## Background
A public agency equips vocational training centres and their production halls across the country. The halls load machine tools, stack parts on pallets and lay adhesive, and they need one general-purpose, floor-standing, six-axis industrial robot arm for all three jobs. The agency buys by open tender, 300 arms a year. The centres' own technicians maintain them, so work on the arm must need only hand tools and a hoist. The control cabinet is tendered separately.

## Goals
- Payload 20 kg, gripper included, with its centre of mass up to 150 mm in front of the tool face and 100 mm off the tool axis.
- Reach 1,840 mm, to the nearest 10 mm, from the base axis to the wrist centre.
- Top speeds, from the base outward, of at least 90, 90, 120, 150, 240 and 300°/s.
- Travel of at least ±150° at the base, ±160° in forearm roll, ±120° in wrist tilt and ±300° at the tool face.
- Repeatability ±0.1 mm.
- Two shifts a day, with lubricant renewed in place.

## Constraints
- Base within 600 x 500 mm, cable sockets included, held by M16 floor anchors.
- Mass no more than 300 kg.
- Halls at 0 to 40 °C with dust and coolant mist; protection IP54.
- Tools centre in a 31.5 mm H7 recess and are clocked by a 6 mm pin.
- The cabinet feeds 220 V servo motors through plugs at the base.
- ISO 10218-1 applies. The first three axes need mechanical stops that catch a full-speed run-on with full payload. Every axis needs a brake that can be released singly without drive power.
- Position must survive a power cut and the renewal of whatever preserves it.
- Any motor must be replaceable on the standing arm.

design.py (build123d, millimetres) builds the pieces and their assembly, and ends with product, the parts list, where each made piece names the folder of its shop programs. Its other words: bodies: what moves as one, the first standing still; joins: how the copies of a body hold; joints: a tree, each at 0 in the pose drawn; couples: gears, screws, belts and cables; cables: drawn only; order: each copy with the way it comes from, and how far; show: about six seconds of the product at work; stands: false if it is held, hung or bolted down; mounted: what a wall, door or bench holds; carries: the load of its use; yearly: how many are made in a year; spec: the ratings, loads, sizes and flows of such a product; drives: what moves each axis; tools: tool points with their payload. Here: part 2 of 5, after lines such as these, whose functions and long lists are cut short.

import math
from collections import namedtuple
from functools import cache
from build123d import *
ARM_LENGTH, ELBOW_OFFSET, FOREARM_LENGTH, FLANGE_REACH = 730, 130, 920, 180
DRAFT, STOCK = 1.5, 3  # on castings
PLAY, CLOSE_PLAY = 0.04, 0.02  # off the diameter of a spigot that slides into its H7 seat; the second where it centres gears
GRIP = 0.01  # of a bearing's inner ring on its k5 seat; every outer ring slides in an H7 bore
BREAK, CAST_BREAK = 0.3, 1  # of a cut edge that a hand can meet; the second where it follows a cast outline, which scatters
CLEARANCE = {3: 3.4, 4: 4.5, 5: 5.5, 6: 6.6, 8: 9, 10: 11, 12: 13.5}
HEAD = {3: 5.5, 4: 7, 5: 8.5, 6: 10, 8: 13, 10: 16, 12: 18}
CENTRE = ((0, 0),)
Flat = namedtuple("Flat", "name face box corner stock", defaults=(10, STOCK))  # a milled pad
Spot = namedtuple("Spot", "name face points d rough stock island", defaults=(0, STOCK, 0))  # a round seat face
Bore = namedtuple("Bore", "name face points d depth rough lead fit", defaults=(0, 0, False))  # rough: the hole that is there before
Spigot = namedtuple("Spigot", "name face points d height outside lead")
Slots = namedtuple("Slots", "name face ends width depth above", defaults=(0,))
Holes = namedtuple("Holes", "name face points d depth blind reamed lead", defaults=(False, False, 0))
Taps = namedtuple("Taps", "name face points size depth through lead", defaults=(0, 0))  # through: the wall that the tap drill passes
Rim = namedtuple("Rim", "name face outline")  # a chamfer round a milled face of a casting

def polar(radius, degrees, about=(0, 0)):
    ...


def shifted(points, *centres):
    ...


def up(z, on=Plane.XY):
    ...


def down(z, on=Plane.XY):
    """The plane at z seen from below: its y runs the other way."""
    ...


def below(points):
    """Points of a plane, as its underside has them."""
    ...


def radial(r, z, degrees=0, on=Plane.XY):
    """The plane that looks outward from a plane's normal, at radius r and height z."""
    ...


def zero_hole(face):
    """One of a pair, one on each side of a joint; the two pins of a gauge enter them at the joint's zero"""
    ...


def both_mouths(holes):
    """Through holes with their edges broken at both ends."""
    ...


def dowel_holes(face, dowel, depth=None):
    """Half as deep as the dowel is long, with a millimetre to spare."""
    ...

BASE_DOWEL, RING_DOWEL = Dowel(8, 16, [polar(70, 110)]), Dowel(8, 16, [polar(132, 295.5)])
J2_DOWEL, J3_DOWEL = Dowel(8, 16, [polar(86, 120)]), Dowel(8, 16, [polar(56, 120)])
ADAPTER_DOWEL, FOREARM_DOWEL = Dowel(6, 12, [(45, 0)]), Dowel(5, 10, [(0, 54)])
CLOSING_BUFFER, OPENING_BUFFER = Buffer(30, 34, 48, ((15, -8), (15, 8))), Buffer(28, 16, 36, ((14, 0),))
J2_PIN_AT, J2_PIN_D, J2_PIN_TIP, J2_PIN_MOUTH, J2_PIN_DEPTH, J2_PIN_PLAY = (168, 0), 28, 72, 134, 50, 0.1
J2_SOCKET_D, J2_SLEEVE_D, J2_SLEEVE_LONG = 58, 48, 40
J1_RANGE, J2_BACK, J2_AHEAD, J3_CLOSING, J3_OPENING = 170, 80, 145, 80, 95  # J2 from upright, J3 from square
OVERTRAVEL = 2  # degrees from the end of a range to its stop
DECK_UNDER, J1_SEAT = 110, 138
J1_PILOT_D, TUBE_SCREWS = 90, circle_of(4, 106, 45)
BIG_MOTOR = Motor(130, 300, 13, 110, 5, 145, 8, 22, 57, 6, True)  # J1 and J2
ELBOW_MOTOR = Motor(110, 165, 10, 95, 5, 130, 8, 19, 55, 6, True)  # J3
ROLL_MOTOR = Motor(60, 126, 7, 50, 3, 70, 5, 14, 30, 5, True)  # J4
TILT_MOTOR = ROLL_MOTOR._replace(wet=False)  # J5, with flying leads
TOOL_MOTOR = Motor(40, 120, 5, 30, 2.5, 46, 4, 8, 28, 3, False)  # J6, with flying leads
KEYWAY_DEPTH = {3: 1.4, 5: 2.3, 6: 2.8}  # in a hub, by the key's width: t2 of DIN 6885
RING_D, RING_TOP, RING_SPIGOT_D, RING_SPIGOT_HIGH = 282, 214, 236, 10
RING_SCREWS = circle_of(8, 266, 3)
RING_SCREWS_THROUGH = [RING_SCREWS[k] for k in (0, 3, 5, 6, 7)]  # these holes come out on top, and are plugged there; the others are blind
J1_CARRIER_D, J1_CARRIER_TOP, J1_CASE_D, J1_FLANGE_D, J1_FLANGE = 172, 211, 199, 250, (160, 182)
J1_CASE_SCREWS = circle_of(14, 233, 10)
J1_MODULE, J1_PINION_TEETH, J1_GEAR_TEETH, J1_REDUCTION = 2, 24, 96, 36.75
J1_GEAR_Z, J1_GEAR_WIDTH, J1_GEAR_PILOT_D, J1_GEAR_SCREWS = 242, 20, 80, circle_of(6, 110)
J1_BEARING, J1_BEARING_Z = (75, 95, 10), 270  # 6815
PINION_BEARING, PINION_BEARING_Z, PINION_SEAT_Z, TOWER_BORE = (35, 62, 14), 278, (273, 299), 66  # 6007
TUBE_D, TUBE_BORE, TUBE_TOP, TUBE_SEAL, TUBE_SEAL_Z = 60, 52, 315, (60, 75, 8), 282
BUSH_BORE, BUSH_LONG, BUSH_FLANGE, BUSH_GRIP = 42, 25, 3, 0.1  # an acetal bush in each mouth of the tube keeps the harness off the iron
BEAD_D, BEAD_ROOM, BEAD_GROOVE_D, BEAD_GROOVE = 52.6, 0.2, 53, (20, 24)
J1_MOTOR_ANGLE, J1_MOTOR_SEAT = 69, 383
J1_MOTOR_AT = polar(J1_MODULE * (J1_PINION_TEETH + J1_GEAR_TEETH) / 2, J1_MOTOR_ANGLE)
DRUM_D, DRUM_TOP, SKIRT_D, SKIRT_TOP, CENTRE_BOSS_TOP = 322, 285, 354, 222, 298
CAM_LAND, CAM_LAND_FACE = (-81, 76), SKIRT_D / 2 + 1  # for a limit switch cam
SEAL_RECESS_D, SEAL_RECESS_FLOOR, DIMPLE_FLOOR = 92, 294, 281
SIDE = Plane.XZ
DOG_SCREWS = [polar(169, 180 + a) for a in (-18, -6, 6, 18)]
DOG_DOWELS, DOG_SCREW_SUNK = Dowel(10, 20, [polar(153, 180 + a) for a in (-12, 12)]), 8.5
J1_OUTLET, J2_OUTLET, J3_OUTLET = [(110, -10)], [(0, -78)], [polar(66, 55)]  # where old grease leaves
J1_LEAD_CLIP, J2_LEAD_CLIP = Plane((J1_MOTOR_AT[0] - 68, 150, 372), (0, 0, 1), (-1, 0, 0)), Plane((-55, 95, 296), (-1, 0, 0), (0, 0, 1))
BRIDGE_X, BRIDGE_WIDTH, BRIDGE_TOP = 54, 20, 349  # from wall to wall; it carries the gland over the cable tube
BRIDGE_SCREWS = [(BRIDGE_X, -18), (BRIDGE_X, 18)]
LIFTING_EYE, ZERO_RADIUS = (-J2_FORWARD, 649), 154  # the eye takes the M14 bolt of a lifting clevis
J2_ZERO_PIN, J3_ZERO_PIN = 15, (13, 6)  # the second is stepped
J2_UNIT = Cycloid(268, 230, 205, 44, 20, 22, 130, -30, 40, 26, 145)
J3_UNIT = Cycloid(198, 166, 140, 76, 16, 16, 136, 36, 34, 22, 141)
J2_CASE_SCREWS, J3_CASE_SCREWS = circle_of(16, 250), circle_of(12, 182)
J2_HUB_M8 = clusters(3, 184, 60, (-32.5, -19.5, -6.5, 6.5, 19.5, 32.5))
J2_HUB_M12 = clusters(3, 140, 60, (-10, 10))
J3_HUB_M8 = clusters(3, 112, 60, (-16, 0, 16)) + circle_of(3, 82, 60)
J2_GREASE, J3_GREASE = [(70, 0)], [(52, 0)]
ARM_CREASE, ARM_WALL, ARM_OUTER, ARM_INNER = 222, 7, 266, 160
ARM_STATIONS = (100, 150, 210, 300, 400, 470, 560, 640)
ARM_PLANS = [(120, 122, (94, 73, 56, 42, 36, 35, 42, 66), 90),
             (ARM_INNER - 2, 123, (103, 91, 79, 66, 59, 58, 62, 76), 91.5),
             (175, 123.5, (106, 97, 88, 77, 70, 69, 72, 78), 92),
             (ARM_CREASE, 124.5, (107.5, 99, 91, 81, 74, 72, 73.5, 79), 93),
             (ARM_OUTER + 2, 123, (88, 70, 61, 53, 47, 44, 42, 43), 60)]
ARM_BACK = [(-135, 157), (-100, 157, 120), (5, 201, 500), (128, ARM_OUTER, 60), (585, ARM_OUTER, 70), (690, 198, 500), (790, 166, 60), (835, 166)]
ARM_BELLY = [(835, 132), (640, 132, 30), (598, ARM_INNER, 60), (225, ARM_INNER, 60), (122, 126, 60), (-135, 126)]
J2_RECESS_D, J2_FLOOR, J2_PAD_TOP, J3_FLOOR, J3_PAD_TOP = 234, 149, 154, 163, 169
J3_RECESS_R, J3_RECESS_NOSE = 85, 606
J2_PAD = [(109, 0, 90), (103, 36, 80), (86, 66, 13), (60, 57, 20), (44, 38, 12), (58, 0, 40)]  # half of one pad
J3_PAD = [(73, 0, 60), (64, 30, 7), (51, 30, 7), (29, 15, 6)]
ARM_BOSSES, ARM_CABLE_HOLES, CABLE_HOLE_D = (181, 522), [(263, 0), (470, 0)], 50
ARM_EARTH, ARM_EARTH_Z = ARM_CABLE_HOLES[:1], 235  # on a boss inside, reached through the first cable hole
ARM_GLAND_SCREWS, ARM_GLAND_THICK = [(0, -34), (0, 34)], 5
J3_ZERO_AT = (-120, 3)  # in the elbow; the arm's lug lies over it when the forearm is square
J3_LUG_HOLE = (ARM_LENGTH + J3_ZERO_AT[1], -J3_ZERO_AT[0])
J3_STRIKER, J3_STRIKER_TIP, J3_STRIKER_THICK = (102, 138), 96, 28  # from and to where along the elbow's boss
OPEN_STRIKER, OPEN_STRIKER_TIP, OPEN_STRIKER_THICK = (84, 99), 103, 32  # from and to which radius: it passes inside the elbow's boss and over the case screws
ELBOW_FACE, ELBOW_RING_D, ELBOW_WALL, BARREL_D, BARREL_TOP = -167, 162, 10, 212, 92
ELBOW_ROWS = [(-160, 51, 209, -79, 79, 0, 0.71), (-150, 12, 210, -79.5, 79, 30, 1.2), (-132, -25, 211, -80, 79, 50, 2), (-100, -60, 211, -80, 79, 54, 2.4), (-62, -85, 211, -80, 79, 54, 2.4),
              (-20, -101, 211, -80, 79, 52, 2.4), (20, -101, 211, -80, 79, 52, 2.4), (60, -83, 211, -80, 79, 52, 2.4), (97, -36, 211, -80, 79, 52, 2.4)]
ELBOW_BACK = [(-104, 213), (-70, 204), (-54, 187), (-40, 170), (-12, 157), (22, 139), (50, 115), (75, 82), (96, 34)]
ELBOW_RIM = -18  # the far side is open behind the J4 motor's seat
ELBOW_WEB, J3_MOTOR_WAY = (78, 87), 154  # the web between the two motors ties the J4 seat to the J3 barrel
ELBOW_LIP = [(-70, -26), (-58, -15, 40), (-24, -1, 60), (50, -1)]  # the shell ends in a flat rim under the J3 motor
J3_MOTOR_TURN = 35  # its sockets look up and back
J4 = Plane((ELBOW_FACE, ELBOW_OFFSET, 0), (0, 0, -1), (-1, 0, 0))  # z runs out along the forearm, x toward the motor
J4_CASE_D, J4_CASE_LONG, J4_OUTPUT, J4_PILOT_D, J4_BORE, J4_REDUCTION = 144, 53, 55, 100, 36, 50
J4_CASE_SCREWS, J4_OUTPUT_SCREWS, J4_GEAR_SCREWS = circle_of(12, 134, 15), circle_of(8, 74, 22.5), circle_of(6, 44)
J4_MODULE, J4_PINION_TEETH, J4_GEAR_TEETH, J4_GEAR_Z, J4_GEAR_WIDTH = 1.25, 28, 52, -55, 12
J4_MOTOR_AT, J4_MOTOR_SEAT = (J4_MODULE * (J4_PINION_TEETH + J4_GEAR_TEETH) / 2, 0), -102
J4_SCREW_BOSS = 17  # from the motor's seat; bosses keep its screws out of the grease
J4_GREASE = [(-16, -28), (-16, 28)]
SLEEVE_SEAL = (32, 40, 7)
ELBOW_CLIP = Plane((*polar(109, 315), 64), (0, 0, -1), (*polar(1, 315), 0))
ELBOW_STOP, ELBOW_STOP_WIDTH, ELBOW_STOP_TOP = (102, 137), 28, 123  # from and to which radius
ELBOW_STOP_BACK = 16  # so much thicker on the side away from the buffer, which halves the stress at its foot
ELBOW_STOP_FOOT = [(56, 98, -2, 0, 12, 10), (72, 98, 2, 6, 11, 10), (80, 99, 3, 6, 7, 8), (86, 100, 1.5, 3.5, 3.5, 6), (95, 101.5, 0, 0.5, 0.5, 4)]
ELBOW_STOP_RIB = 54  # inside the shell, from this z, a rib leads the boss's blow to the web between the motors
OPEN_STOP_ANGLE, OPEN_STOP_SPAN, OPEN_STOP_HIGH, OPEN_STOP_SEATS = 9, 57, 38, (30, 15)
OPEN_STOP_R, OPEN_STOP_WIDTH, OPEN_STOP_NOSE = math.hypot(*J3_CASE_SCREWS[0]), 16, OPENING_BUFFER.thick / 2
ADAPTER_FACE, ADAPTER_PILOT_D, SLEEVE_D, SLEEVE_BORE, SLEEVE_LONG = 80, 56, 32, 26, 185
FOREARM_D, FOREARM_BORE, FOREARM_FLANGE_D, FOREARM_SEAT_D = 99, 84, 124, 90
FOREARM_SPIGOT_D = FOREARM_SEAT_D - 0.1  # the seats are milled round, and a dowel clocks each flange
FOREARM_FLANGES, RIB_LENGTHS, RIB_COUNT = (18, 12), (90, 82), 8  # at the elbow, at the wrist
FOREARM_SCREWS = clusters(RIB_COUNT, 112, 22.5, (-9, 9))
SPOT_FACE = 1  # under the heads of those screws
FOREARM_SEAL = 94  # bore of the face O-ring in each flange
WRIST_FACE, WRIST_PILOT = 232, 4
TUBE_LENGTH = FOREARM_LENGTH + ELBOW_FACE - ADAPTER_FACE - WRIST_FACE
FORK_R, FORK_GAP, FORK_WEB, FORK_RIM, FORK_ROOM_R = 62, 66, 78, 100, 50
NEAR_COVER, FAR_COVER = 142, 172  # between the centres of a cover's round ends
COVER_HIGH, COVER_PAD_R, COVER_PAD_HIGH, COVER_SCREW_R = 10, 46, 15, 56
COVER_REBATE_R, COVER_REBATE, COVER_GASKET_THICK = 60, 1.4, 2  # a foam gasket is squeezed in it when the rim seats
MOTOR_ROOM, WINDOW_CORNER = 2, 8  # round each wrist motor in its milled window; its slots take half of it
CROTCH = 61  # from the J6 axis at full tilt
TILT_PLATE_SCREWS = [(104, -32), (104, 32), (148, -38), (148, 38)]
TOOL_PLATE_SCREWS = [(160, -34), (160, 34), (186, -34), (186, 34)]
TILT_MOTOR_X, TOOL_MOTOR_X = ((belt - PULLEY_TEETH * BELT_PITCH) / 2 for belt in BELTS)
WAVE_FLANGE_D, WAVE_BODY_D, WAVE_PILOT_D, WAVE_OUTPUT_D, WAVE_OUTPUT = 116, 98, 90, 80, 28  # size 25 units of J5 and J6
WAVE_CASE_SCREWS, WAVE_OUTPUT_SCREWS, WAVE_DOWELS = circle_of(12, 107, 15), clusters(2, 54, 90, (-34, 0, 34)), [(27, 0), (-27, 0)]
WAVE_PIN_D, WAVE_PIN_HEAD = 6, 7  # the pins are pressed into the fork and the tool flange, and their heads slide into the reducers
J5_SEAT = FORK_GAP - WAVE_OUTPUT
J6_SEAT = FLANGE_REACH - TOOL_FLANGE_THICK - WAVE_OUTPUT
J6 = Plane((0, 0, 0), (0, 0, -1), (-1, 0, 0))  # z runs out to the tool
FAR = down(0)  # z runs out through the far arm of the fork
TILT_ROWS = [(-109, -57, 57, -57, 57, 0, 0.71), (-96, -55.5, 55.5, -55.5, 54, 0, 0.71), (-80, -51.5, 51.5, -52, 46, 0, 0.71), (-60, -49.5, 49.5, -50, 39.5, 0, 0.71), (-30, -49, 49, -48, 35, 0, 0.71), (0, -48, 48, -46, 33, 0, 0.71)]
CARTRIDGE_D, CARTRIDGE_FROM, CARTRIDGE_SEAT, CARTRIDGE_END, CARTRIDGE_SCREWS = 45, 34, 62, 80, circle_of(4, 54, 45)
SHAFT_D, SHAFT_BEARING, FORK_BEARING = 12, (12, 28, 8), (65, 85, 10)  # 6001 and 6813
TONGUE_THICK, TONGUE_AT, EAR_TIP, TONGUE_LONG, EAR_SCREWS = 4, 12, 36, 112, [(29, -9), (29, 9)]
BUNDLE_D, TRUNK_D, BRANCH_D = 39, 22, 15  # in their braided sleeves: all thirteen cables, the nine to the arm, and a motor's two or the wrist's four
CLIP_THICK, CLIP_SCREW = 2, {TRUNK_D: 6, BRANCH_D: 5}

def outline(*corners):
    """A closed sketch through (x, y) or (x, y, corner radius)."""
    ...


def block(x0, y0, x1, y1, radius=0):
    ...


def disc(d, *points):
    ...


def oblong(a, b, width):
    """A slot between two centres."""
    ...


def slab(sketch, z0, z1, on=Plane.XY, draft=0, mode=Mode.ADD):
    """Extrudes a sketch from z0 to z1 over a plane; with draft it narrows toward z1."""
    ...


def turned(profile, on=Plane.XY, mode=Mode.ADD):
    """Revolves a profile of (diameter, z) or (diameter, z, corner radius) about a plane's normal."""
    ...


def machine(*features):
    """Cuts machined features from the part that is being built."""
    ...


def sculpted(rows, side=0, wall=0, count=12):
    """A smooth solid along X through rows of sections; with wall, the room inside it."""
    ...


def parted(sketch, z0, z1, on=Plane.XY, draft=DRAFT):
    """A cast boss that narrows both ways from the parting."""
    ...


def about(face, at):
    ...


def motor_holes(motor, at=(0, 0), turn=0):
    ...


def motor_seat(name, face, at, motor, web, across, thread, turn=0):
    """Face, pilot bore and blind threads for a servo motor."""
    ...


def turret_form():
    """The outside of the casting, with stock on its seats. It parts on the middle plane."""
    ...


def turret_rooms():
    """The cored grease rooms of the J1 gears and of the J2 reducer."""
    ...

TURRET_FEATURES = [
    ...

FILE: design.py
    *[Taps("harness clip", face, CENTRE, CLIP_SCREW[BRANCH_D], 9.4) for face in (J1_LEAD_CLIP, J2_LEAD_CLIP)],
    Flat("underside", down(RING_TOP), (-235, -195, 235, 195), 25),
    Rim("skirt", down(RING_TOP), disc(SKIRT_D) + block(CAM_LAND[0], 0, CAM_LAND[1], CAM_LAND_FACE)),
    Bore("ring pilot", down(RING_TOP), CENTRE, RING_SPIGOT_D, 14, RING_SPIGOT_D - 2 * STOCK, 1, True),
    Spot("bearing boss", down(J1_BEARING_Z), CENTRE, 130, J1_BEARING[1] - 2 * STOCK),
    Bore("centre gear bearing", down(J1_BEARING_Z), CENTRE, J1_BEARING[1], J1_BEARING[2] + 0.5, TUBE_D + 9, 0.5, True),
    Bore("inner ring relief", down(TUBE_SEAL_Z - 1.5), CENTRE, 87, 1.5, TUBE_D + 9),
    Bore("tube seal", down(TUBE_SEAL_Z), CENTRE, TUBE_SEAL[1], TUBE_SEAL[2], TUBE_D + 9, 1, True),
    Taps("ring screws", down(RING_TOP), below(RING_SCREWS_THROUGH), 8, 20, 72),
    Taps("blind ring screws", down(RING_TOP), below(p for p in RING_SCREWS if p not in RING_SCREWS_THROUGH), 8, 20),
    Taps("ring hole plugs", up(DIMPLE_FLOOR), RING_SCREWS_THROUGH, 8, 10, 14),
    Taps("gland plate screws", up(BRIDGE_TOP), BRIDGE_SCREWS, 5, 10, 10),
    Taps("dog screws", down(RING_TOP), below(DOG_SCREWS), 8, 11, 11),
    dowel_holes(down(RING_TOP), DOG_DOWELS),
    dowel_holes(down(RING_TOP), RING_DOWEL),
    Spot("J1 motor seat", up(J1_MOTOR_SEAT), [J1_MOTOR_AT], 168, BIG_MOTOR.pilot - 2 * STOCK),
    Bore("J1 motor pilot", up(J1_MOTOR_SEAT), [J1_MOTOR_AT], BIG_MOTOR.pilot, BIG_MOTOR.pilot_high + 1, TOWER_BORE, 0.5, True),
    Bore("pinion bearing", up(PINION_SEAT_Z[1]), [J1_MOTOR_AT], PINION_BEARING[1], PINION_SEAT_Z[1] - PINION_SEAT_Z[0], PINION_BEARING[1] - 2 * STOCK, fit=True),  # a cast cone leads in
    Taps("J1 motor screws", up(J1_MOTOR_SEAT), motor_holes(BIG_MOTOR, J1_MOTOR_AT), 8, 22, 22),
    Taps("J1 grease outlet", up(DRUM_TOP + 2), J1_OUTLET, 8, 14, 14),
]


def make_turret():
    with BuildPart() as turret:
        add(turret_form())
        add(turret_rooms(), mode=Mode.SUBTRACT)
        machine(*TURRET_FEATURES)
    return turret.part


# ================================================================ upper arm
def arm_plan(z, shoulder_r, widths, elbow_r, inset=0):
    """One plan outline of the arm: two round ends and two waisted sides."""
    a, b = polar(shoulder_r - inset, 74), polar(elbow_r - inset, 98, (ARM_LENGTH, 0))
    side = [(*a, z), *((u, w - inset, z) for u, w in zip(ARM_STATIONS, widths)), (*b, z)]
    other = [(u, -w, z) for u, w, _ in reversed(side)]
    (ax, ay), (bx, by) = polar(1, -16), polar(1, 8)
    return Wire([Edge.make_spline(side, [(ax, ay, 0), (bx, by, 0)]), Edge.make_three_point_arc(side[-1], (ARM_LENGTH + elbow_r - inset, 0, z), other[0]),
                 Edge.make_spline(other, [(-bx, by, 0), (-ax, ay, 0)]), Edge.make_three_point_arc(other[-1], (inset - shoulder_r, 0, z), side[0])])


def hub_pads(half, at=(0, 0)):
    pad = outline(*half, *[(x, -y, r) for x, y, r in reversed(half) if y])
    return Sketch([face for k in range(3) for face in (Pos(*at) * Rot(0, 0, 60 + 120 * k) * pad).faces()])


def at_elbow(points):
    return [(ARM_LENGTH + x, y) for x, y in points]


def j3_recess():
    """An egg-shaped hollow whose rim runs round the hub."""
    side = [polar(J3_RECESS_R, 100, (ARM_LENGTH, 0)), (J3_RECESS_NOSE + 56, 67), (J3_RECESS_NOSE + 14, 38)]
    with BuildSketch() as recess:
        with BuildLine():
            ThreePointArc(side[0], (ARM_LENGTH + J3_RECESS_R, 0), below(side)[0])
            Spline(*side, (J3_RECESS_NOSE, 0), *below(side)[::-1], tangents=[polar(1, 190), polar(1, -10)])
        make_face()
    return recess.sketch


# Turned from the arm's X until it lies along the elbow's boss as J3 closes, and along the steel block's X as it opens.
CLOSED = Pos(ARM_LENGTH, 0, 0) * Rot(0, 0, 90 + J3_CLOSING + OVERTRAVEL)
OPENED = Pos(ARM_LENGTH, 0, 0) * Rot(0, 0, OPEN_STOP_ANGLE - 90 - J3_OPENING - OVERTRAVEL)
CLOSING_GAP = ELBOW_STOP_WIDTH / 2 + CLOSING_BUFFER.thick
CLOSING_SEAT = Plane(CLOSED * Plane((sum(J3_STRIKER) / 2, CLOSING_GAP, J3_STRIKER_TIP), (0, 0, 1), (0, -1, 0)).location)
J2_PIN_SCREW = radial(J2_SOCKET_D / 2 + 1, J2_PIN_MOUTH + 9, 45, about(Plane.XY, J2_PIN_AT))


def strikers():
    """On the arm's inner side: the socket of the J2 stop pin, and the two posts that stop J3"""
    slab(disc(J2_SOCKET_D + 2, J2_PIN_AT), ARM_INNER, J2_PIN_MOUTH, draft=2)
    slab(CLOSED * block(J3_STRIKER[0], CLOSING_GAP, J3_STRIKER[1], CLOSING_GAP + J3_STRIKER_THICK, 2), J3_STRIKER_TIP, ARM_CREASE - 30)
    foot, root = CLOSING_BUFFER.long + 2, ARM_INNER - J3_STRIKER_TIP + 2
    slab(outline((foot, -1), (root, -1), (root, root - foot)), -16, 16, Plane(CLOSING_SEAT.origin, (0, 0, 1), CLOSING_SEAT.y_dir.reverse()))  # its gusset
    lane = disc(2 * OPEN_STRIKER[1]) - disc(2 * OPEN_STRIKER[0])
    slab(OPENED * (lane & block(0, -OPEN_STOP_NOSE - OPEN_STRIKER_THICK, BARREL_D, -OPEN_STOP_NOSE)), OPEN_STRIKER_TIP, ARM_INNER)


@cache
def arm_form():
    """The outside of the casting with its two hub recesses."""
    with BuildPart() as arm:
        add(Solid.make_loft([arm_plan(*plan) for plan in ARM_PLANS], ruled=True))
        slab(outline(*ARM_BACK, *ARM_BELLY), -150, 150, SIDE, mode=Mode.INTERSECT)
        for z, radius in ((ARM_CREASE, 15), (ARM_OUTER, 5)):
            fillet(arm.edges().filter_by(GeomType.BSPLINE).filter_by_position(Axis.Z, z - 0.01, z + 0.01), radius)
        strikers()
        turned([(0, J2_FLOOR), (J2_RECESS_D - 3, J2_FLOOR, 5), (J2_RECESS_D, 280), (0, 280)], mode=Mode.SUBTRACT)
        slab(j3_recess(), J3_FLOOR, 280, mode=Mode.SUBTRACT)
        for unit, u in ((J2_UNIT, 0), (J3_UNIT, ARM_LENGTH)):
            slab(disc(unit.carrier_d - 5, (u, 0)), unit.output - 5, unit.output - 2, draft=5, mode=Mode.SUBTRACT)
        j2_pads, j3_pads = hub_pads(J2_PAD) + disc(22, *J2_GREASE), hub_pads(J3_PAD, (ARM_LENGTH, 0)) + disc(20, *at_elbow(J3_GREASE))
        for pads, floor, top in ((j2_pads, J2_FLOOR, J2_PAD_TOP), (j3_pads, J3_FLOOR, J3_PAD_TOP)):
            slab(pads, floor - 1, top - CAST_BREAK)
            slab(pads, top - CAST_BREAK, top + 2, draft=45)  # a cast chamfer, deeper than the stock
        for u in ARM_BOSSES:
            slab(oblong((u, -21), (u, 21), 31), ARM_OUTER - 2, ARM_OUTER + 8, draft=10)
        fillet(arm.edges().filter_by_position(Axis.Z, ARM_OUTER + 7, ARM_OUTER + 9), 2)
        slab(outline((-112, 38), (-ZERO_RADIUS - 17, 13, 12), (-ZERO_RADIUS - 17, -13, 12), (-112, -38), (-121, 0)), 141, 156.5)  # zeroing lugs
        u, w = J3_LUG_HOLE
        slab(outline((u - 32, 82), (u - 12, w + 18, 3), (u + 12, w + 18, 3), (u + 30, 80)), 133, 146)
    return arm.part


@cache
def arm_ribs():
    with BuildPart() as ribs:
        slab(oblong((638, -62), (638, 62), 8), ARM_INNER, 178)
        for w, a, b in ((0, 638, 656), (-46, 638, 698), (46, 638, 698), (-21, 596, 638), (21, 596, 638)):
            slab(oblong((a, w), (b, w), 7), ARM_INNER, 177)
    return ribs.part


@cache
def arm_room():
    """The cored hollow, through which the harness runs."""
    with BuildPart() as room:
        add(Solid.make_loft([arm_plan(*plan, ARM_WALL) for plan in ARM_PLANS], ruled=True))
        inner, outer = ARM_INNER + ARM_WALL, ARM_OUTER - ARM_WALL
        slab(outline((90, 140), (140, 141, 40), (224, inner, 60), (636, inner), (636, 215), (580, outer, 60), (131, outer, 40), (90, 236)), -150, 150, SIDE, mode=Mode.INTERSECT)
        slab(disc(J2_RECESS_D + 2 * ARM_WALL), 100, 300, mode=Mode.SUBTRACT)
        slab(disc(CABLE_HOLE_D, *ARM_CABLE_HOLES), 140, inner + 2)
        slab(disc(22, *ARM_EARTH), outer + 1, ARM_EARTH_Z, draft=5, mode=Mode.SUBTRACT)
        u, top = J2_PIN_AT[0], J2_PIN_MOUTH + J2_PIN_DEPTH + ARM_WALL
        slab(disc(J2_SOCKET_D, J2_PIN_AT) + block(u - 6, -120, u + 6, 120), J2_PIN_MOUTH, top, mode=Mode.SUBTRACT)  # a rib spreads the pin's blow to the side walls
        slab(CLOSED * block(J3_STRIKER[0] + 4, CLOSING_GAP - 22, J3_STRIKER[1] - 4, 120, 6), ARM_INNER, top, mode=Mode.SUBTRACT)  # backs the closing post
    return room.part


ARM_FEATURES = [
    Spot("J2 carrier seat", down(J2_UNIT.output), CENTRE, J2_UNIT.carrier_d - 5, 0, 6),
    Bore("J2 carrier pilot", down(J2_UNIT.output - 4), CENTRE, J2_UNIT.carrier_d, 4, J2_UNIT.carrier_d - 5, 1, True),
    Spot("J3 carrier seat", down(J3_UNIT.output), at_elbow(CENTRE), J3_UNIT.carrier_d - 5, 0, 2),
    Bore("J3 carrier pilot", down(J3_UNIT.output - 4), at_elbow(CENTRE), J3_UNIT.carrier_d, 4, J3_UNIT.carrier_d - 5, 1, True),
    Spot("J2 screw pads", up(J2_PAD_TOP), CENTRE, 222, 100, 2),
    Spot("J3 screw pads", up(J3_PAD_TOP), at_elbow(CENTRE), 146, 50, 8),
    Holes("J2 hub M8", up(J2_PAD_TOP), J2_HUB_M8, CLEARANCE[8], J2_PAD_TOP - J2_UNIT.output),
    Holes("J2 hub M12", up(J2_PAD_TOP), J2_HUB_M12, CLEARANCE[12], J2_PAD_TOP - J2_UNIT.output),
    Holes("J3 hub M8", up(J3_PAD_TOP), at_elbow(J3_HUB_M8), CLEARANCE[8], J3_PAD_TOP - J3_UNIT.output),
    Taps("J2 grease port", up(J2_PAD_TOP), J2_GREASE, 8, 12, J2_PAD_TOP - J2_UNIT.output, BREAK),
    Taps("J3 grease port", up(J3_PAD_TOP), at_elbow(J3_GREASE), 8, 12, J3_PAD_TOP - J3_UNIT.output, BREAK),
    Taps("earth screw", down(ARM_EARTH_Z), ARM_EARTH, 6, 12),
    Taps("gland screws", down(ARM_INNER), shifted(ARM_GLAND_SCREWS, *ARM_CABLE_HOLES), 5, ARM_WALL, ARM_WALL),
    Bore("stop pin socket", down(J2_PIN_MOUTH), [J2_PIN_AT], J2_PIN_D, J2_PIN_DEPTH),
    Taps("stop pin screw", J2_PIN_SCREW, CENTRE, 8, 18, 18),
    Taps("buffer screws", CLOSING_SEAT, CLOSING_BUFFER.screws, 4, 9),
    dowel_holes(down(J2_UNIT.output), J2_DOWEL),
    dowel_holes(about(down(J3_UNIT.output), (ARM_LENGTH, 0)), J3_DOWEL),
    *both_mouths(Holes("J2 zero pin", up(156.5), [(-ZERO_RADIUS, 0)], J2_ZERO_PIN, 15.5, reamed=True)),
    *both_mouths(Holes("J3 zero pin", up(146), [J3_LUG_HOLE], J3_ZERO_PIN[0], 13, reamed=True)),
]


def make_upper_arm():
    with BuildPart() as arm:
        add(arm_form())
        add(arm_room(), mode=Mode.SUBTRACT)
        add(arm_ribs())
        machine(*ARM_FEATURES)
    return arm.part


# ================================================================ elbow housing
def elbow_web():
    return outline((-70, -66), (-50, -66, 12), (36, ELBOW_RIM, 30), (56, 20, 20), (56, 60), (-70, 60))

@cache
def elbow_form():
    """The outside of the casting, with stock on its seats: a shell that is open to the rear and the far side."""
    seat_x = ELBOW_FACE - J4_MOTOR_SEAT
    with BuildPart() as elbow:
        add(sculpted(ELBOW_ROWS, ELBOW_OFFSET))
        root = BARREL_D / 2 - 1.3
        blend = outline((root - 5, 70), (root + 22, 70), (root + 22, 75), (root + 11, 78.4), (root, 78.4, 9), (root, 88), (root - 5, 88))
        revolve((Rot(0, 0, 20) * SIDE.location * blend).faces(), Axis.Z, 160)  # between the barrel and the near wall
        with BuildSketch(up(-100)):
            with BuildLine():
                Spline(*ELBOW_BACK)
                Polyline(ELBOW_BACK[-1], (96, -120), (130, -120), (130, 230), (-104, 230), ELBOW_BACK[0])
            make_face()
        extrude(amount=200, mode=Mode.SUBTRACT)
        turned([(0, STOCK), (ELBOW_RING_D - 4, STOCK), (ELBOW_RING_D, -2, 3), (ELBOW_RING_D, -9, 3), (ELBOW_RING_D - 22, -16), (0, -16)], J4)
        turned([(0, 20), (BARREL_D - 24, 20), (BARREL_D + 1, 50, 30), (BARREL_D - 2, BARREL_TOP, 4), (0, BARREL_TOP)])
        slab(outline((seat_x + STOCK, -100), (120, -100), (120, 55), (86, 55), (30, ELBOW_RIM, 60), (seat_x + STOCK, ELBOW_RIM, 20)), -250, 150, SIDE, mode=Mode.SUBTRACT)
        slab(outline(*ELBOW_LIP, (ELBOW_LIP[-1][0], -100), (ELBOW_LIP[0][0], -100)), 30, 150, SIDE, mode=Mode.SUBTRACT)
        slab(elbow_web(), -ELBOW_WEB[1], -ELBOW_WEB[0], SIDE)
        for x in (-150, -116):  # pads for a tool harness
            parted(block(x - 10, 190, x + 10, 216, 3), -27, 27, draft=2)
        half = ELBOW_STOP_WIDTH / 2
        slab(block(-ELBOW_STOP[1], -half - 0.5, -ELBOW_STOP[0], half + ELBOW_STOP_BACK + 0.5, 4), 78, ELBOW_STOP_TOP, draft=1.6)  # the closing stop of J3
        add(Solid.make_loft([(Pos(0, 0, z) * block(-ELBOW_STOP[1] - out, -half - under, -inner, half + ELBOW_STOP_BACK + over, r)).face().outer_wire() for z, inner, out, under, over, r in ELBOW_STOP_FOOT]))
        slab(block(seat_x - 22, ELBOW_OFFSET - 36, seat_x + STOCK, ELBOW_OFFSET + 36, 3), -40, -85, draft=1)
        slab(block(-10, -9, 12, 9, 3), -8, 0, ELBOW_CLIP)  # pad for the harness clip
    return elbow.part


@cache
def elbow_rooms():
    """The room of the motors and the harness, and the grease rooms of J3 and of the J4 gears."""
    unit, seat = J3_UNIT, J4_MOTOR_SEAT - STOCK
    with BuildPart() as motors:
        add(sculpted(ELBOW_ROWS[1:], ELBOW_OFFSET, ELBOW_WALL))
        slab(disc(J3_MOTOR_WAY), -100, 60)
        slab(elbow_web() + block(-170, -100, -64, 100) + block(-70, 50, 56, 100), -ELBOW_WEB[1], -ELBOW_WEB[0], SIDE, mode=Mode.SUBTRACT)
        slab(block(-36, -48, 130, 36, 14), seat, -300, J4)
        turned([(0, unit.motor_seat - STOCK), (160, unit.motor_seat - STOCK, 3), (172, 54), (BARREL_D + 6, 54), (BARREL_D + 6, 100), (0, 100)], mode=Mode.SUBTRACT)
        slab(disc(110), seat, 0, J4, mode=Mode.SUBTRACT)
        slab(block(20, -36, 90, 36, 4), seat, 0, J4, mode=Mode.SUBTRACT)
        slab(block(2 - ELBOW_STOP[1], -100, -2 - ELBOW_STOP[0], ELBOW_WEB[0] + 2), ELBOW_STOP_RIB, 100, mode=Mode.SUBTRACT)
    pilot = ELBOW_MOTOR.pilot - 2 * STOCK
    with BuildPart() as reducer:
        turned([(0, 100), (unit.flange_d - 4, 100), (unit.flange_d - 4, unit.seat + STOCK), (unit.body_d - 2 * STOCK, unit.seat + STOCK), (unit.body_d - 2 * STOCK, 61), (150, unit.motor_seat + 14),
                (pilot, unit.motor_seat + 14), (pilot, 15), (0, 15)])
        slab(disc(16, *motor_holes(ELBOW_MOTOR, turn=J3_MOTOR_TURN)), unit.motor_seat, unit.seat - unit.spigot - 1, mode=Mode.SUBTRACT)  # bosses keep the motor's screws out of the grease
    with BuildPart() as gears:
        turned([(0, 12), (J4_PILOT_D - 2 * STOCK, 12), (J4_PILOT_D - 2 * STOCK, J4_MOTOR_SEAT + 14, 4), (0, J4_MOTOR_SEAT + 14)], J4)
        slab(disc(ROLL_MOTOR.pilot - 2 * STOCK, J4_MOTOR_AT), seat - 10, J4_GEAR_Z + 20, J4)
        slab(disc(SLEEVE_D - 5), seat - 10, J4_GEAR_Z, J4)
        slab(disc(14, *motor_holes(ROLL_MOTOR, J4_MOTOR_AT)), J4_MOTOR_SEAT, J4_MOTOR_SEAT + J4_SCREW_BOSS, J4, mode=Mode.SUBTRACT)
    return motors.part, reducer.part, gears.part


ELBOW_FEATURES = [
    Bore("J3 flange recess", up(BARREL_TOP), CENTRE, J3_UNIT.flange_d + 1, BARREL_TOP - J3_UNIT.seat, J3_UNIT.flange_d - 4),
    Spot("J3 flange seat", up(J3_UNIT.seat), CENTRE, J3_UNIT.flange_d - 4.5, J3_UNIT.body_d - 2 * STOCK),
    Bore("J3 reducer pilot", up(J3_UNIT.seat), CENTRE, J3_UNIT.body_d, J3_UNIT.spigot + 1, J3_UNIT.body_d - 2 * STOCK, 1, True),
    Taps("J3 case screws", up(J3_UNIT.seat), J3_CASE_SCREWS, 8, 24.5),
    Holes("zero pin", up(ELBOW_STOP_TOP), [J3_ZERO_AT], J3_ZERO_PIN[1], 12, blind=True, reamed=True, lead=BREAK),
    *motor_seat("J3", down(J3_UNIT.motor_seat), (0, 0), ELBOW_MOTOR, 14, 150, 17, -J3_MOTOR_TURN),
    Taps("J3 grease outlet", down(J3_UNIT.motor_seat), J3_OUTLET, 6, 10, 14),
    Taps("harness clip", ELBOW_CLIP, CENTRE, CLIP_SCREW[TRUNK_D], 11.5),
    zero_hole(radial(ELBOW_RING_D / 2, -6, 0, J4))._replace(lead=0.5),
    Spot("J4 reducer seat", J4, CENTRE, ELBOW_RING_D + 4, J4_PILOT_D - 2 * STOCK),
    Rim("J4 reducer seat", J4, disc(ELBOW_RING_D - 1)),
    Bore("J4 reducer pilot", J4, CENTRE, J4_PILOT_D, 8, J4_PILOT_D - 2 * STOCK, 1, True),
    Taps("J4 case screws", J4, J4_CASE_SCREWS, 5, 12),
    *motor_seat("J4", down(J4_MOTOR_SEAT, J4), J4_MOTOR_AT, ROLL_MOTOR, 14, 84, 10.5),
    Bore("sleeve passage", down(J4_MOTOR_SEAT - STOCK, J4), CENTRE, SLEEVE_D + 1, 14 + STOCK, SLEEVE_D - 5),
    Bore("sleeve seal", down(J4_MOTOR_SEAT - STOCK, J4), CENTRE, SLEEVE_SEAL[1], SLEEVE_SEAL[2] + STOCK, SLEEVE_D + 1, 1, True),
    Taps("J4 grease ports", down(J4_MOTOR_SEAT - STOCK, J4), J4_GREASE, 6, 10, 14 + STOCK),
]


def make_elbow():
    with BuildPart() as elbow:
        add(elbow_form())
        for room in elbow_rooms():
            add(room, mode=Mode.SUBTRACT)
        machine(*ELBOW_FEATURES)
    return elbow.part


# ================================================================ forearm tube
@cache
def forearm_form():
    rear, front = FOREARM_FLANGES[0], TUBE_LENGTH - FOREARM_FLANGES[1]
    lip = SPOT_FACE + 2 * BREAK  # a cast chamfer on the back of each flange, deeper than its spot faces
    with BuildPart() as tube:
        turned([(0, -STOCK), (FOREARM_FLANGE_D, -STOCK), *chamfered(FOREARM_FLANGE_D, rear, -1, -1, lip)[::-1], (FOREARM_D, rear, 2), (FOREARM_D, front, 2), *chamfered(FOREARM_FLANGE_D, front, -1, 1, lip),
                (FOREARM_FLANGE_D, TUBE_LENGTH + STOCK), (0, TUBE_LENGTH + STOCK)])
        ribs = []
        for root, tip in ((rear - 2, rear + RIB_LENGTHS[0]), (front + 2, front - RIB_LENGTHS[1])):
            ends = [outline((FOREARM_D / 2 - 3, -6), (top, -3.4, 2), (top, 3.4, 2), (FOREARM_D / 2 - 3, 6)) for top in (FOREARM_FLANGE_D / 2 - 0.5, FOREARM_D / 2 + 0.5)]
            ribs.append(Solid.make_loft([(Pos(0, 0, z) * end).face().outer_wire() for z, end in zip((root, tip), ends)], ruled=True))
        with PolarLocations(0, RIB_COUNT):
            add(ribs)
    return tube.part


FOREARM_FEATURES = [feature for face, flange in zip((down(0), up(TUBE_LENGTH)), FOREARM_FLANGES) for feature in (
    Spot("flange", face, CENTRE, FOREARM_FLANGE_D + 4, FOREARM_BORE),
    Bore("pilot", face, CENTRE, FOREARM_SEAT_D, 5, FOREARM_BORE, 0.5, True),
    Spot("O-ring groove", up(-2, face), CENTRE, FOREARM_SEAL + 5.8, 0, 2, FOREARM_SEAL - 0.6),
    Holes("flange screws", face, FOREARM_SCREWS, CLEARANCE[5], flange),
    dowel_holes(face, FOREARM_DOWEL))]
# The side of a small end mill faces the back of each flange between two ribs.
FOREARM_SPOT_FACES = [Slots("screw seats", radial(FOREARM_FLANGE_D / 2, z, 360 * (k + 0.5) / RIB_COUNT), [((0, -13), (0, 13))], 5, 11.4)
                      for k in range(RIB_COUNT) for z in (FOREARM_FLANGES[0] - SPOT_FACE + 2.5, TUBE_LENGTH - FOREARM_FLANGES[1] + SPOT_FACE - 2.5)]


def make_forearm_tube():
    with BuildPart() as tube:
        add(forearm_form())
        slab(disc(FOREARM_BORE), -10, TUBE_LENGTH + 10, mode=Mode.SUBTRACT)
        machine(*FOREARM_FEATURES, *FOREARM_SPOT_FACES)
    return tube.part


# ================================================================ wrist housing, covers and tilt body
def stadium(length, radius):
    return oblong((0, 0), (length, 0), 2 * radius)


def cover_screws(length):
    return [(-COVER_SCREW_R, 0), (length + COVER_SCREW_R, 0), *((x, y) for x in (20, length - 20) for y in (-COVER_SCREW_R, COVER_SCREW_R))]


def crotch(distance, side):
    """What lies before (-1) or behind (1) the vee that clears the tilt body."""
    tip = distance * math.sqrt(2)
    return outline((tip, 0, 14), (tip + 80, 80), (side * 300, 80), (side * 300, -80), (tip + 80, -80))


WRIST_END = Plane((WRIST_FACE, 0, 0), (0, 0, -1), (1, 0, 0))


# Each motor goes in through a window that is milled as deep as the casting comes near it.
TILT_WINDOW_FLOOR, TOOL_WINDOW_FLOOR = FORK_WEB - TILT_MOTOR.flange - 0.5, 18
BELT_ROOM_END = 1  # beyond the cover's, so that the cutter reaches the window's corners


def motor_window(motor, x, stock=0):
    half = motor.frame / 2 + MOTOR_ROOM - stock
    return x - half, -half, x + half, half


@cache
def wrist_form():
    with BuildPart() as wrist:
        for length, side in ((NEAR_COVER, 1), (FAR_COVER, -1)):
            slab(stadium(length, FORK_R + 1.8), 0, side * (FORK_RIM + STOCK), draft=1)
        slab(disc(FOREARM_FLANGE_D), NEAR_COVER - WRIST_FACE, WRIST_PILOT + STOCK, WRIST_END)
        slab(crotch(CROTCH, -1), -FORK_GAP, FORK_GAP + 2, mode=Mode.SUBTRACT)
        slab(disc(WAVE_OUTPUT_D + 4), FORK_GAP - 2, FORK_GAP + 4)
        slab(disc(16, *motor_holes(TILT_MOTOR, (TILT_MOTOR_X, 0))), FORK_GAP - 5, FORK_GAP + 4)  # round the heads of the J5 motor's screws
    return wrist.part


@cache
def wrist_room():
    """The room of the two motors and the belt rooms on both sides."""
    with BuildPart() as room:
        slab(stadium(NEAR_COVER, FORK_R - 6), -8, FORK_GAP + 2)
        slab(stadium(FAR_COVER - 14, FORK_R - 6), -FORK_GAP, -7)
        slab(disc(FOREARM_FLANGE_D - 14), NEAR_COVER - WRIST_FACE, -18, WRIST_END)
        slab(block(*motor_window(TILT_MOTOR, TILT_MOTOR_X, -1), WINDOW_CORNER), FORK_GAP, TILT_WINDOW_FLOOR)
        slab(crotch(CROTCH + 5, 1), -100, 100, mode=Mode.INTERSECT)
        slab(disc(76) & block(-40, -40, TONGUE_AT + 8, 40), -25, 20, WRIST_END)
        slab(block(*motor_window(TILT_MOTOR, TILT_MOTOR_X, STOCK), WINDOW_CORNER), TILT_WINDOW_FLOOR - 1, FORK_RIM)
        slab(disc(11, *motor_holes(TILT_MOTOR, (TILT_MOTOR_X, 0))), FORK_GAP - 1.5, FORK_RIM)
        slab(block(*motor_window(TOOL_MOTOR, TOOL_MOTOR_X, STOCK), WINDOW_CORNER), -FORK_RIM, -TOOL_WINDOW_FLOOR)
        slab(block(*motor_window(TOOL_MOTOR, TOOL_MOTOR_X, -1), WINDOW_CORNER), -TOOL_WINDOW_FLOOR - 1, TOOL_MOTOR.length - FORK_WEB + 4)
        slab(block(TILT_MOTOR_X - 25, -21, TILT_MOTOR_X + 20, 21, 10), -FORK_RIM, 1 - FORK_GAP)  # a finger's way to lay the motors' leads
        slab(disc(FORK_BEARING[1] - 12), -FORK_RIM, 5 - FORK_GAP)
        for length, side in ((NEAR_COVER, 1), (FAR_COVER, -1)):
            slab(stadium(length + BELT_ROOM_END, FORK_ROOM_R), side * (FORK_WEB + 2), side * (FORK_RIM + 12))
    return room.part


WRIST_FEATURES = [
    *[feature for side, length, screws in ((up, NEAR_COVER, TILT_PLATE_SCREWS), (lambda z: down(-z), FAR_COVER, TOOL_PLATE_SCREWS)) for feature in (
        Flat("cover face", side(FORK_RIM), (-120, -75, 290, 75), 25),
        Slots("belt room floor", side(FORK_WEB + 2), [((0, 0), (length + BELT_ROOM_END, 0))], 2 * FORK_ROOM_R - 1, 2),
        Taps("cover screws", side(FORK_RIM), cover_screws(length), 4, 10),
        Taps("motor plate screws", side(FORK_WEB), screws, 4, 8.5, FORK_WEB - FORK_GAP))],
    Flat("J5 motor window", up(TILT_WINDOW_FLOOR), motor_window(TILT_MOTOR, TILT_MOTOR_X), WINDOW_CORNER, FORK_WEB - TILT_WINDOW_FLOOR),
    Flat("J6 motor window", up(TOOL_WINDOW_FLOOR, FAR), motor_window(TOOL_MOTOR, TOOL_MOTOR_X), WINDOW_CORNER, FORK_WEB - TOOL_WINDOW_FLOOR),
    Bore("J5 shaft bearing", up(FORK_WEB), CENTRE, SHAFT_BEARING[1], FORK_WEB - FORK_GAP + 2.5, 0, 0.5, True),
    Holes("J5 output screws", up(FORK_WEB), WAVE_OUTPUT_SCREWS, CLEARANCE[6], FORK_WEB - FORK_GAP + 2),
    Holes("J5 dowels", up(FORK_WEB), WAVE_DOWELS, WAVE_PIN_D, FORK_WEB - FORK_GAP + 2, reamed=True),
    Bore("bearing shoulder", up(FORK_WEB, FAR), CENTRE, FORK_BEARING[1] - 6, FORK_WEB - FORK_GAP, FORK_BEARING[1] - 12),
    Bore("fork bearing", up(FORK_WEB, FAR), CENTRE, FORK_BEARING[1], FORK_BEARING[2] + 0.3, FORK_BEARING[1] - 6, 0.5, True),
    Spot("pilot face", up(WRIST_PILOT, WRIST_END), CENTRE, FOREARM_FLANGE_D + 6, 36),
    Spigot("tube pilot", up(WRIST_PILOT, WRIST_END), CENTRE, FOREARM_SPIGOT_D, WRIST_PILOT, FOREARM_FLANGE_D + 12, 0.5),
    Taps("tube screws", WRIST_END, FOREARM_SCREWS, 5, 14.7),
    dowel_holes(WRIST_END, FOREARM_DOWEL._replace(points=below(FOREARM_DOWEL.points)), FOREARM_DOWEL.length / 2),
    Taps("bracket screws", up(WRIST_PILOT, WRIST_END), EAR_SCREWS, 4, 10),
    zero_hole(radial(FORK_R + 0.7, (FORK_GAP + FORK_WEB) / 2 + 1, 270)),
]
J5_SEAT_FACE = Spot("J5 reducer seat", down(FORK_GAP), CENTRE, WAVE_OUTPUT_D + 6, 0, 2)


def make_wrist_housing():
    with BuildPart() as wrist:
        add(wrist_form())
        add(wrist_room(), mode=Mode.SUBTRACT)
        machine(J5_SEAT_FACE, *WRIST_FEATURES)
    return wrist.part


@cache
def cover_form(length):
    """A dished belt cover with a raised panel; z = 0 is its seat."""
    with BuildPart() as cover:
        slab(stadium(length, FORK_R + 0.2), -2, COVER_HIGH, draft=2)
        fillet(cover.edges().group_by(Axis.Z)[-1], 1.5)
        slab(stadium(length, COVER_PAD_R + 2), COVER_HIGH, COVER_PAD_HIGH, draft=25)
        fillet(cover.edges().group_by(Axis.Z)[-1], 3)
        slab(stadium(length, FORK_ROOM_R), -2, COVER_HIGH - 5, draft=5, mode=Mode.SUBTRACT)
        slab(stadium(length, COVER_PAD_R - 2), COVER_HIGH - 5, COVER_PAD_HIGH - 4.5, draft=25, mode=Mode.SUBTRACT)
    return cover.part


def cover_features(length):
    return [Flat("seat", down(0), (-120, -75, length + 70, 75), 25, 2),
            Slots("gasket rebate", down(0), [((0, 0), (length, 0))], 2 * COVER_REBATE_R, COVER_REBATE),
            Bore("screw heads", up(COVER_HIGH), cover_screws(length), 8, 4.5, lead=BREAK),
            Holes("cover screws", up(COVER_HIGH - 4.5), cover_screws(length), CLEARANCE[4], COVER_HIGH - 4.5)]


def make_cover(length):
    with BuildPart() as cover:
        add(cover_form(length))
        machine(*cover_features(length))
    return cover.part


def make_near_cover():
    return make_cover(NEAR_COVER)


def make_far_cover():
    return make_cover(FAR_COVER)


@cache
def tilt_form():
    with BuildPart() as tilt:
        add(sculpted(TILT_ROWS, count=9))
        turned([(0, 105), (WAVE_FLANGE_D - 8, 105), (WAVE_FLANGE_D, 109, 2), (WAVE_FLANGE_D, J6_SEAT + STOCK), (0, J6_SEAT + STOCK)], J6)
        turned([(0, J5_SEAT + STOCK), (WAVE_FLANGE_D, J5_SEAT + STOCK), (WAVE_FLANGE_D + 1.6, 0), (WAVE_FLANGE_D + 1, -12, 10), (80, -38, 20), (77, -CARTRIDGE_SEAT - STOCK), (0, -CARTRIDGE_SEAT - STOCK)])
        parted(block(-112, 40, -82, WAVE_FLANGE_D / 2 - 0.2, 2), -10, 10)  # pad of the grease plug
    return tilt.part


@cache
def tilt_room():
    """The cored room of the mitre gears."""
    cored = CARTRIDGE_D - 2 * STOCK
    with BuildPart() as room:
        turned([(0, 22), (96, 22, 6), (96, -10, 10), (56, -30, 4), (0, -30)])
        slab(block(-60, -60, 2 - CARTRIDGE_FROM, 60), -40, 40, mode=Mode.SUBTRACT)
        turned([(0, 0), (48, 0), (48, CARTRIDGE_FROM - 2), (cored, CARTRIDGE_FROM - 2), (cored, CARTRIDGE_SEAT + STOCK), (64, CARTRIDGE_SEAT + STOCK), (64, 97), (WAVE_PILOT_D - 2 * STOCK, 113),
                (WAVE_PILOT_D - 2 * STOCK, J6_SEAT + 12), (0, J6_SEAT + 12)], J6)
        turned([(0, 0), (45, 0), (45, CARTRIDGE_FROM - 2), (cored, CARTRIDGE_FROM - 2), (cored, CARTRIDGE_SEAT + 12), (0, CARTRIDGE_SEAT + 12)], FAR)
    return room.part


def cartridge_seat(face):
    return [Bore("cartridge seat", face, CENTRE, CARTRIDGE_D, CARTRIDGE_SEAT - CARTRIDGE_FROM + 3, CARTRIDGE_D - 2 * STOCK, 0.5, True), Taps("cartridge screws", face, CARTRIDGE_SCREWS, 4, 9)]


def wave_seat(name, face, cored):
    return [Spot(f"{name} reducer seat", face, CENTRE, WAVE_FLANGE_D + 4, cored), Bore(f"{name} reducer pilot", face, CENTRE, WAVE_PILOT_D, 8.5, cored, 0.5, True), Taps(f"{name} case screws", face, WAVE_CASE_SCREWS, 4, 12.5)]


# Each of the two grease rooms has a plug to fill it and one to let the old grease out
TILT_PLUGS = [radial(WAVE_FLANGE_D / 2 - 0.2, 94, 270, J6), radial(55.8, 94, 90, J6), *[radial(WAVE_FLANGE_D / 2 + 0.7, 8, angle) for angle in (70, -70)]]
TILT_FEATURES = [
    *[Taps("grease plugs", face, CENTRE, 6, 10, wall) for face, wall in zip(TILT_PLUGS, (23, 21, 11.5, 11.5))],
    zero_hole(radial(WAVE_FLANGE_D / 2 + 0.3, J5_SEAT - 8, 270)),
    zero_hole(radial(WAVE_FLANGE_D / 2, J6_SEAT - 8, 0, J6)),
    *wave_seat("J5", up(J5_SEAT), 0),
    Bore("way to the far seat", up(J5_SEAT - 8.5), CENTRE, CARTRIDGE_D + 3, 8.5),
    *wave_seat("J6", up(J6_SEAT, J6), WAVE_PILOT_D - 2 * STOCK),
    Bore("collar room", up(104, J6), CENTRE, 71, 104 - CARTRIDGE_SEAT, CARTRIDGE_D - 2 * STOCK),
    *cartridge_seat(up(CARTRIDGE_SEAT, J6)),
    Spot("far boss", up(CARTRIDGE_SEAT, FAR), CENTRE, 82, CARTRIDGE_D - 2 * STOCK),
    *cartridge_seat(up(CARTRIDGE_SEAT, FAR)),
]


def make_tilt_body():
    with BuildPart() as tilt:
        add(tilt_form())
        add(tilt_room(), mode=Mode.SUBTRACT)
        machine(*TILT_FEATURES)
    return tilt.part


# ================================================================ turned pieces: profiles of (diameter, z)
def chamfered(d, z, way_d, way_z, size=0.5):
    """The two points that break a corner: first on its face, then on its cylinder."""
    return [(d + 2 * size * way_d, z), (d, z + size * way_z)]


def gear_outline(module, teeth):
    """Involute teeth of 20 degrees, with a backlash of 0.08 module; one tooth points along X."""
    pitch = module * teeth / 2
    base, root, tip = pitch * math.cos(math.radians(20)), pitch - 1.25 * module, pitch + module
    start = max(base, root)
    flank = [(r, tooth_half_angle(r, pitch, module)) for r in (start, (start + tip) / 2, tip)]
    rim = []
    for k in range(teeth):
        rising, falling = ([polar(r, 360 * k / teeth + side * a) for r, a in flank] for side in (-1, 1))
        feet = [polar(root, 360 * n / teeth + side * flank[0][1]) for n, side in ((k, -1), (k, 1), (k + 1, -1))]
        rim += [Edge.make_three_point_arc(*arc) for arc in (rising, (rising[2], polar(tip, 360 * k / teeth), falling[2]), falling)]
        rim += [Edge.make_line(*line) for line in [feet[1:], *[(feet[0], rising[0]), (falling[0], feet[1])] * (base > root)]]
    return Face(Wire(rim))


def tooth_half_angle(r, pitch, module):
    def involute(a):
        return math.tan(a) - a

    pressure = math.radians(20)
    return math.degrees((math.pi / 2 - 0.04) * module / 2 / pitch + involute(pressure) - involute(math.acos(min(pitch * math.cos(pressure) / r, 1))))


def toothed(profile, module, teeth, z0, z1, *features):
    with BuildPart() as gear:
        turned([(min(d, module * (teeth - 3)), z) for d, z in profile])
        with BuildSketch(up(z0)):
            add(gear_outline(module, teeth))
            Circle(module * (teeth - 4) / 2, mode=Mode.SUBTRACT)
        extrude(amount=z1 - z0)
        machine(*features)
    return gear.part


def lathe_piece(profile, *features, groove=None):
    with BuildPart() as piece:
        turned(profile)
        if groove:
            face_groove(*groove)
        if features:
            machine(*features)
    return piece.part


def grooved_piece(profile, groove, features):
    """A turned piece with an O-ring groove round its spigot."""
    root, z0, z1 = groove
    with BuildPart() as piece:
        turned(profile)
        turned([(root, z0), (root + 10, z0), (root + 10, z1), (root, z1)], mode=Mode.SUBTRACT)
        machine(*features)
    return piece.part


RING_GROOVE = (RING_SPIGOT_D - 4.6, RING_TOP + 3, RING_TOP + 7)  # root, from, to: for a 3 mm O-ring
RING_PROFILE = [*chamfered(RING_D, J1_SEAT, -1, 1, 1), *chamfered(RING_D, RING_TOP, -1, -1, 1)[::-1], (RING_SPIGOT_D - PLAY, RING_TOP), *chamfered(RING_SPIGOT_D - PLAY, RING_TOP + RING_SPIGOT_HIGH, -1, -1, 1)[::-1],
                (222, RING_TOP + RING_SPIGOT_HIGH), (222, RING_TOP - 4), (J1_CASE_D, RING_TOP - 4), *chamfered(J1_CASE_D, J1_FLANGE[1], 1, 1, 1)[::-1], (J1_FLANGE_D + 1, J1_FLANGE[1]), *chamfered(J1_FLANGE_D + 1, J1_SEAT, 1, 1)[::-1]]
RING_FEATURES = [Taps("J1 case screws", down(J1_FLANGE[1]), below(J1_CASE_SCREWS), 10, 20), Holes("ring screws", up(RING_TOP), RING_SCREWS, CLEARANCE[8], RING_TOP - J1_SEAT),
                 dowel_holes(up(RING_TOP), RING_DOWEL, RING_DOWEL.length / 2), zero_hole(radial(RING_D / 2, J1_SEAT + 10, 90))]


def make_j1_ring():
    return grooved_piece(RING_PROFILE, RING_GROOVE, RING_FEATURES)


TUBE_FLANGE_Z = DECK_UNDER - 8
UPPER_GROOVE, LOWER_GROOVE = [TUBE_TOP - depth for depth in BEAD_GROOVE], [TUBE_FLANGE_Z + depth for depth in reversed(BEAD_GROOVE)]
TUBE_GROOVES = [corner for high, low in (UPPER_GROOVE, LOWER_GROOVE) for corner in ((TUBE_BORE, high), (BEAD_GROOVE_D, high), (BEAD_GROOVE_D, low), (TUBE_BORE, low))]
TUBE_PROFILE = [*chamfered(120, TUBE_FLANGE_Z, -1, 1), (120, DECK_UNDER), (J1_PILOT_D - PLAY, DECK_UNDER), *chamfered(J1_PILOT_D - PLAY, DECK_UNDER + 6, -1, -1)[::-1], (TUBE_D, DECK_UNDER + 6),
                (TUBE_D, TUBE_TOP - 3), (TUBE_D - 2, TUBE_TOP), *chamfered(TUBE_BORE, TUBE_TOP, 1, -1), *TUBE_GROOVES, *chamfered(TUBE_BORE, TUBE_FLANGE_Z, 1, 1)[::-1]]
TUBE_FEATURES = [Holes("flange screws", down(TUBE_FLANGE_Z), TUBE_SCREWS, CLEARANCE[5], DECK_UNDER - TUBE_FLANGE_Z)]


def make_cable_tube():
    return lathe_piece(TUBE_PROFILE, *TUBE_FEATURES)


BUSH_D, BUSH_FLANGE_D, BEAD_BACK = TUBE_BORE + BUSH_GRIP, TUBE_D - 2, -BEAD_GROOVE[0] - BEAD_ROOM
BUSH_PROFILE = [(TUBE_BORE - 1, -BUSH_LONG), (BEAD_D, 3 - BUSH_LONG), (BEAD_D, BEAD_BACK), (BUSH_D, BEAD_BACK), (BUSH_D, 0), (BUSH_FLANGE_D, 0), *chamfered(BUSH_FLANGE_D, BUSH_FLANGE, -1, -1)[::-1],
                (BUSH_BORE, BUSH_FLANGE, 5), (BUSH_BORE, -BUSH_LONG, 2)]


@cache
def make_tube_bush():
    return lathe_piece(BUSH_PROFILE)


J2_PIN_PROFILE = [(0, J2_PIN_TIP), *chamfered(J2_PIN_D - J2_PIN_PLAY, J2_PIN_TIP, -1, 1, 1), *chamfered(J2_PIN_D - J2_PIN_PLAY, J2_PIN_MOUTH + J2_PIN_DEPTH, -1, -1, 1)[::-1], (0, J2_PIN_MOUTH + J2_PIN_DEPTH)]


def make_j2_stop():
    return lathe_piece(J2_PIN_PROFILE)


J1_GEAR_D, J1_GEAR_TOP = J1_MODULE * (J1_GEAR_TEETH + 2), J1_GEAR_Z + J1_GEAR_WIDTH
CENTRE_GEAR_PROFILE = [(J1_GEAR_D, J1_GEAR_Z), (J1_GEAR_D, J1_GEAR_TOP), (82, J1_GEAR_TOP), (82, J1_BEARING_Z), (J1_BEARING[0] + GRIP, J1_BEARING_Z),
                       *chamfered(J1_BEARING[0] + GRIP, J1_BEARING_Z + J1_BEARING[2], -1, -1)[::-1], *chamfered(TUBE_D + 4, J1_BEARING_Z + J1_BEARING[2], 1, -1), (TUBE_D + 4, J1_GEAR_Z + 5),
                       (J1_GEAR_PILOT_D, J1_GEAR_Z + 5), *chamfered(J1_GEAR_PILOT_D, J1_GEAR_Z, 1, 1)[::-1]]
CENTRE_GEAR_FEATURES = [Holes("sun screws", up(J1_GEAR_TOP), J1_GEAR_SCREWS, CLEARANCE[6], J1_GEAR_WIDTH)]


def make_centre_gear():
    return toothed(CENTRE_GEAR_PROFILE, J1_MODULE, J1_GEAR_TEETH, J1_GEAR_Z, J1_GEAR_TOP, *CENTRE_GEAR_FEATURES)


# A pinion's z counts from its motor's face. It bottoms on the shaft's end, where a screw holds it, and a key drives it.
# The long J1 pinion runs in a bearing of its own just above its teeth, which takes the tooth force off the motor's shaft.
Pinion = namedtuple("Pinion", "motor module teeth sleeve_d start teeth_from end screw screw_seat journal", defaults=((),))
PINION_SHOULDER, PINION_JOURNAL_D = J1_MOTOR_SEAT - PINION_BEARING_Z, PINION_BEARING[0] + GRIP
PINION_JOURNAL = ((34, PINION_SHOULDER - PINION_BEARING[2] - 2), (PINION_JOURNAL_D, PINION_SHOULDER - PINION_BEARING[2]), (PINION_JOURNAL_D, PINION_SHOULDER), (41, PINION_SHOULDER))
J1_PINION = Pinion(BIG_MOTOR, J1_MODULE, J1_PINION_TEETH, PINION_JOURNAL[0][0], 24, J1_MOTOR_SEAT - J1_GEAR_TOP - 2, J1_MOTOR_SEAT - J1_GEAR_Z + 2, 6, 92, PINION_JOURNAL)

J4_PINION = Pinion(ROLL_MOTOR, J4_MODULE, J4_PINION_TEETH, 26, 9, J4_GEAR_Z - J4_MOTOR_SEAT - 1, J4_GEAR_Z + J4_GEAR_WIDTH - J4_MOTOR_SEAT + 1, 5, 48)


def pinion_profile(p):
    tip, bore, through, head = p.module * (p.teeth + 2), p.motor.shaft, CLEARANCE[p.screw], HEAD[p.screw] + 2
    sleeve = [*chamfered(p.sleeve_d, p.start, -1, 1), *p.journal]
    return [*sleeve, (sleeve[-1][0], p.teeth_from), (tip, p.teeth_from), (tip, p.end), (head, p.end), (head, p.screw_seat), (through, p.screw_seat),
            (through, p.motor.shaft_long), (bore, p.motor.shaft_long), *chamfered(bore, p.start, 1, 1)[::-1]]


def keyway_reach(bore, key):
    """From the axis to the bottom of a hub's DIN 6885 keyway."""
    return bore / 2 + KEYWAY_DEPTH[key]


def keyway(bore, key, z0, z1):
    slab(block(0, -key / 2, keyway_reach(bore, key), key / 2), z0, z1, mode=Mode.SUBTRACT)


def chip_hole(p):
    """The blind keyway runs out into it."""
    d = p.motor.key + 1
    return Holes("chip hole", radial(p.sleeve_d / 2, p.motor.shaft_long - d / 2 + 0.5), CENTRE, d, (p.sleeve_d - p.motor.shaft) / 2 + 1, blind=True)
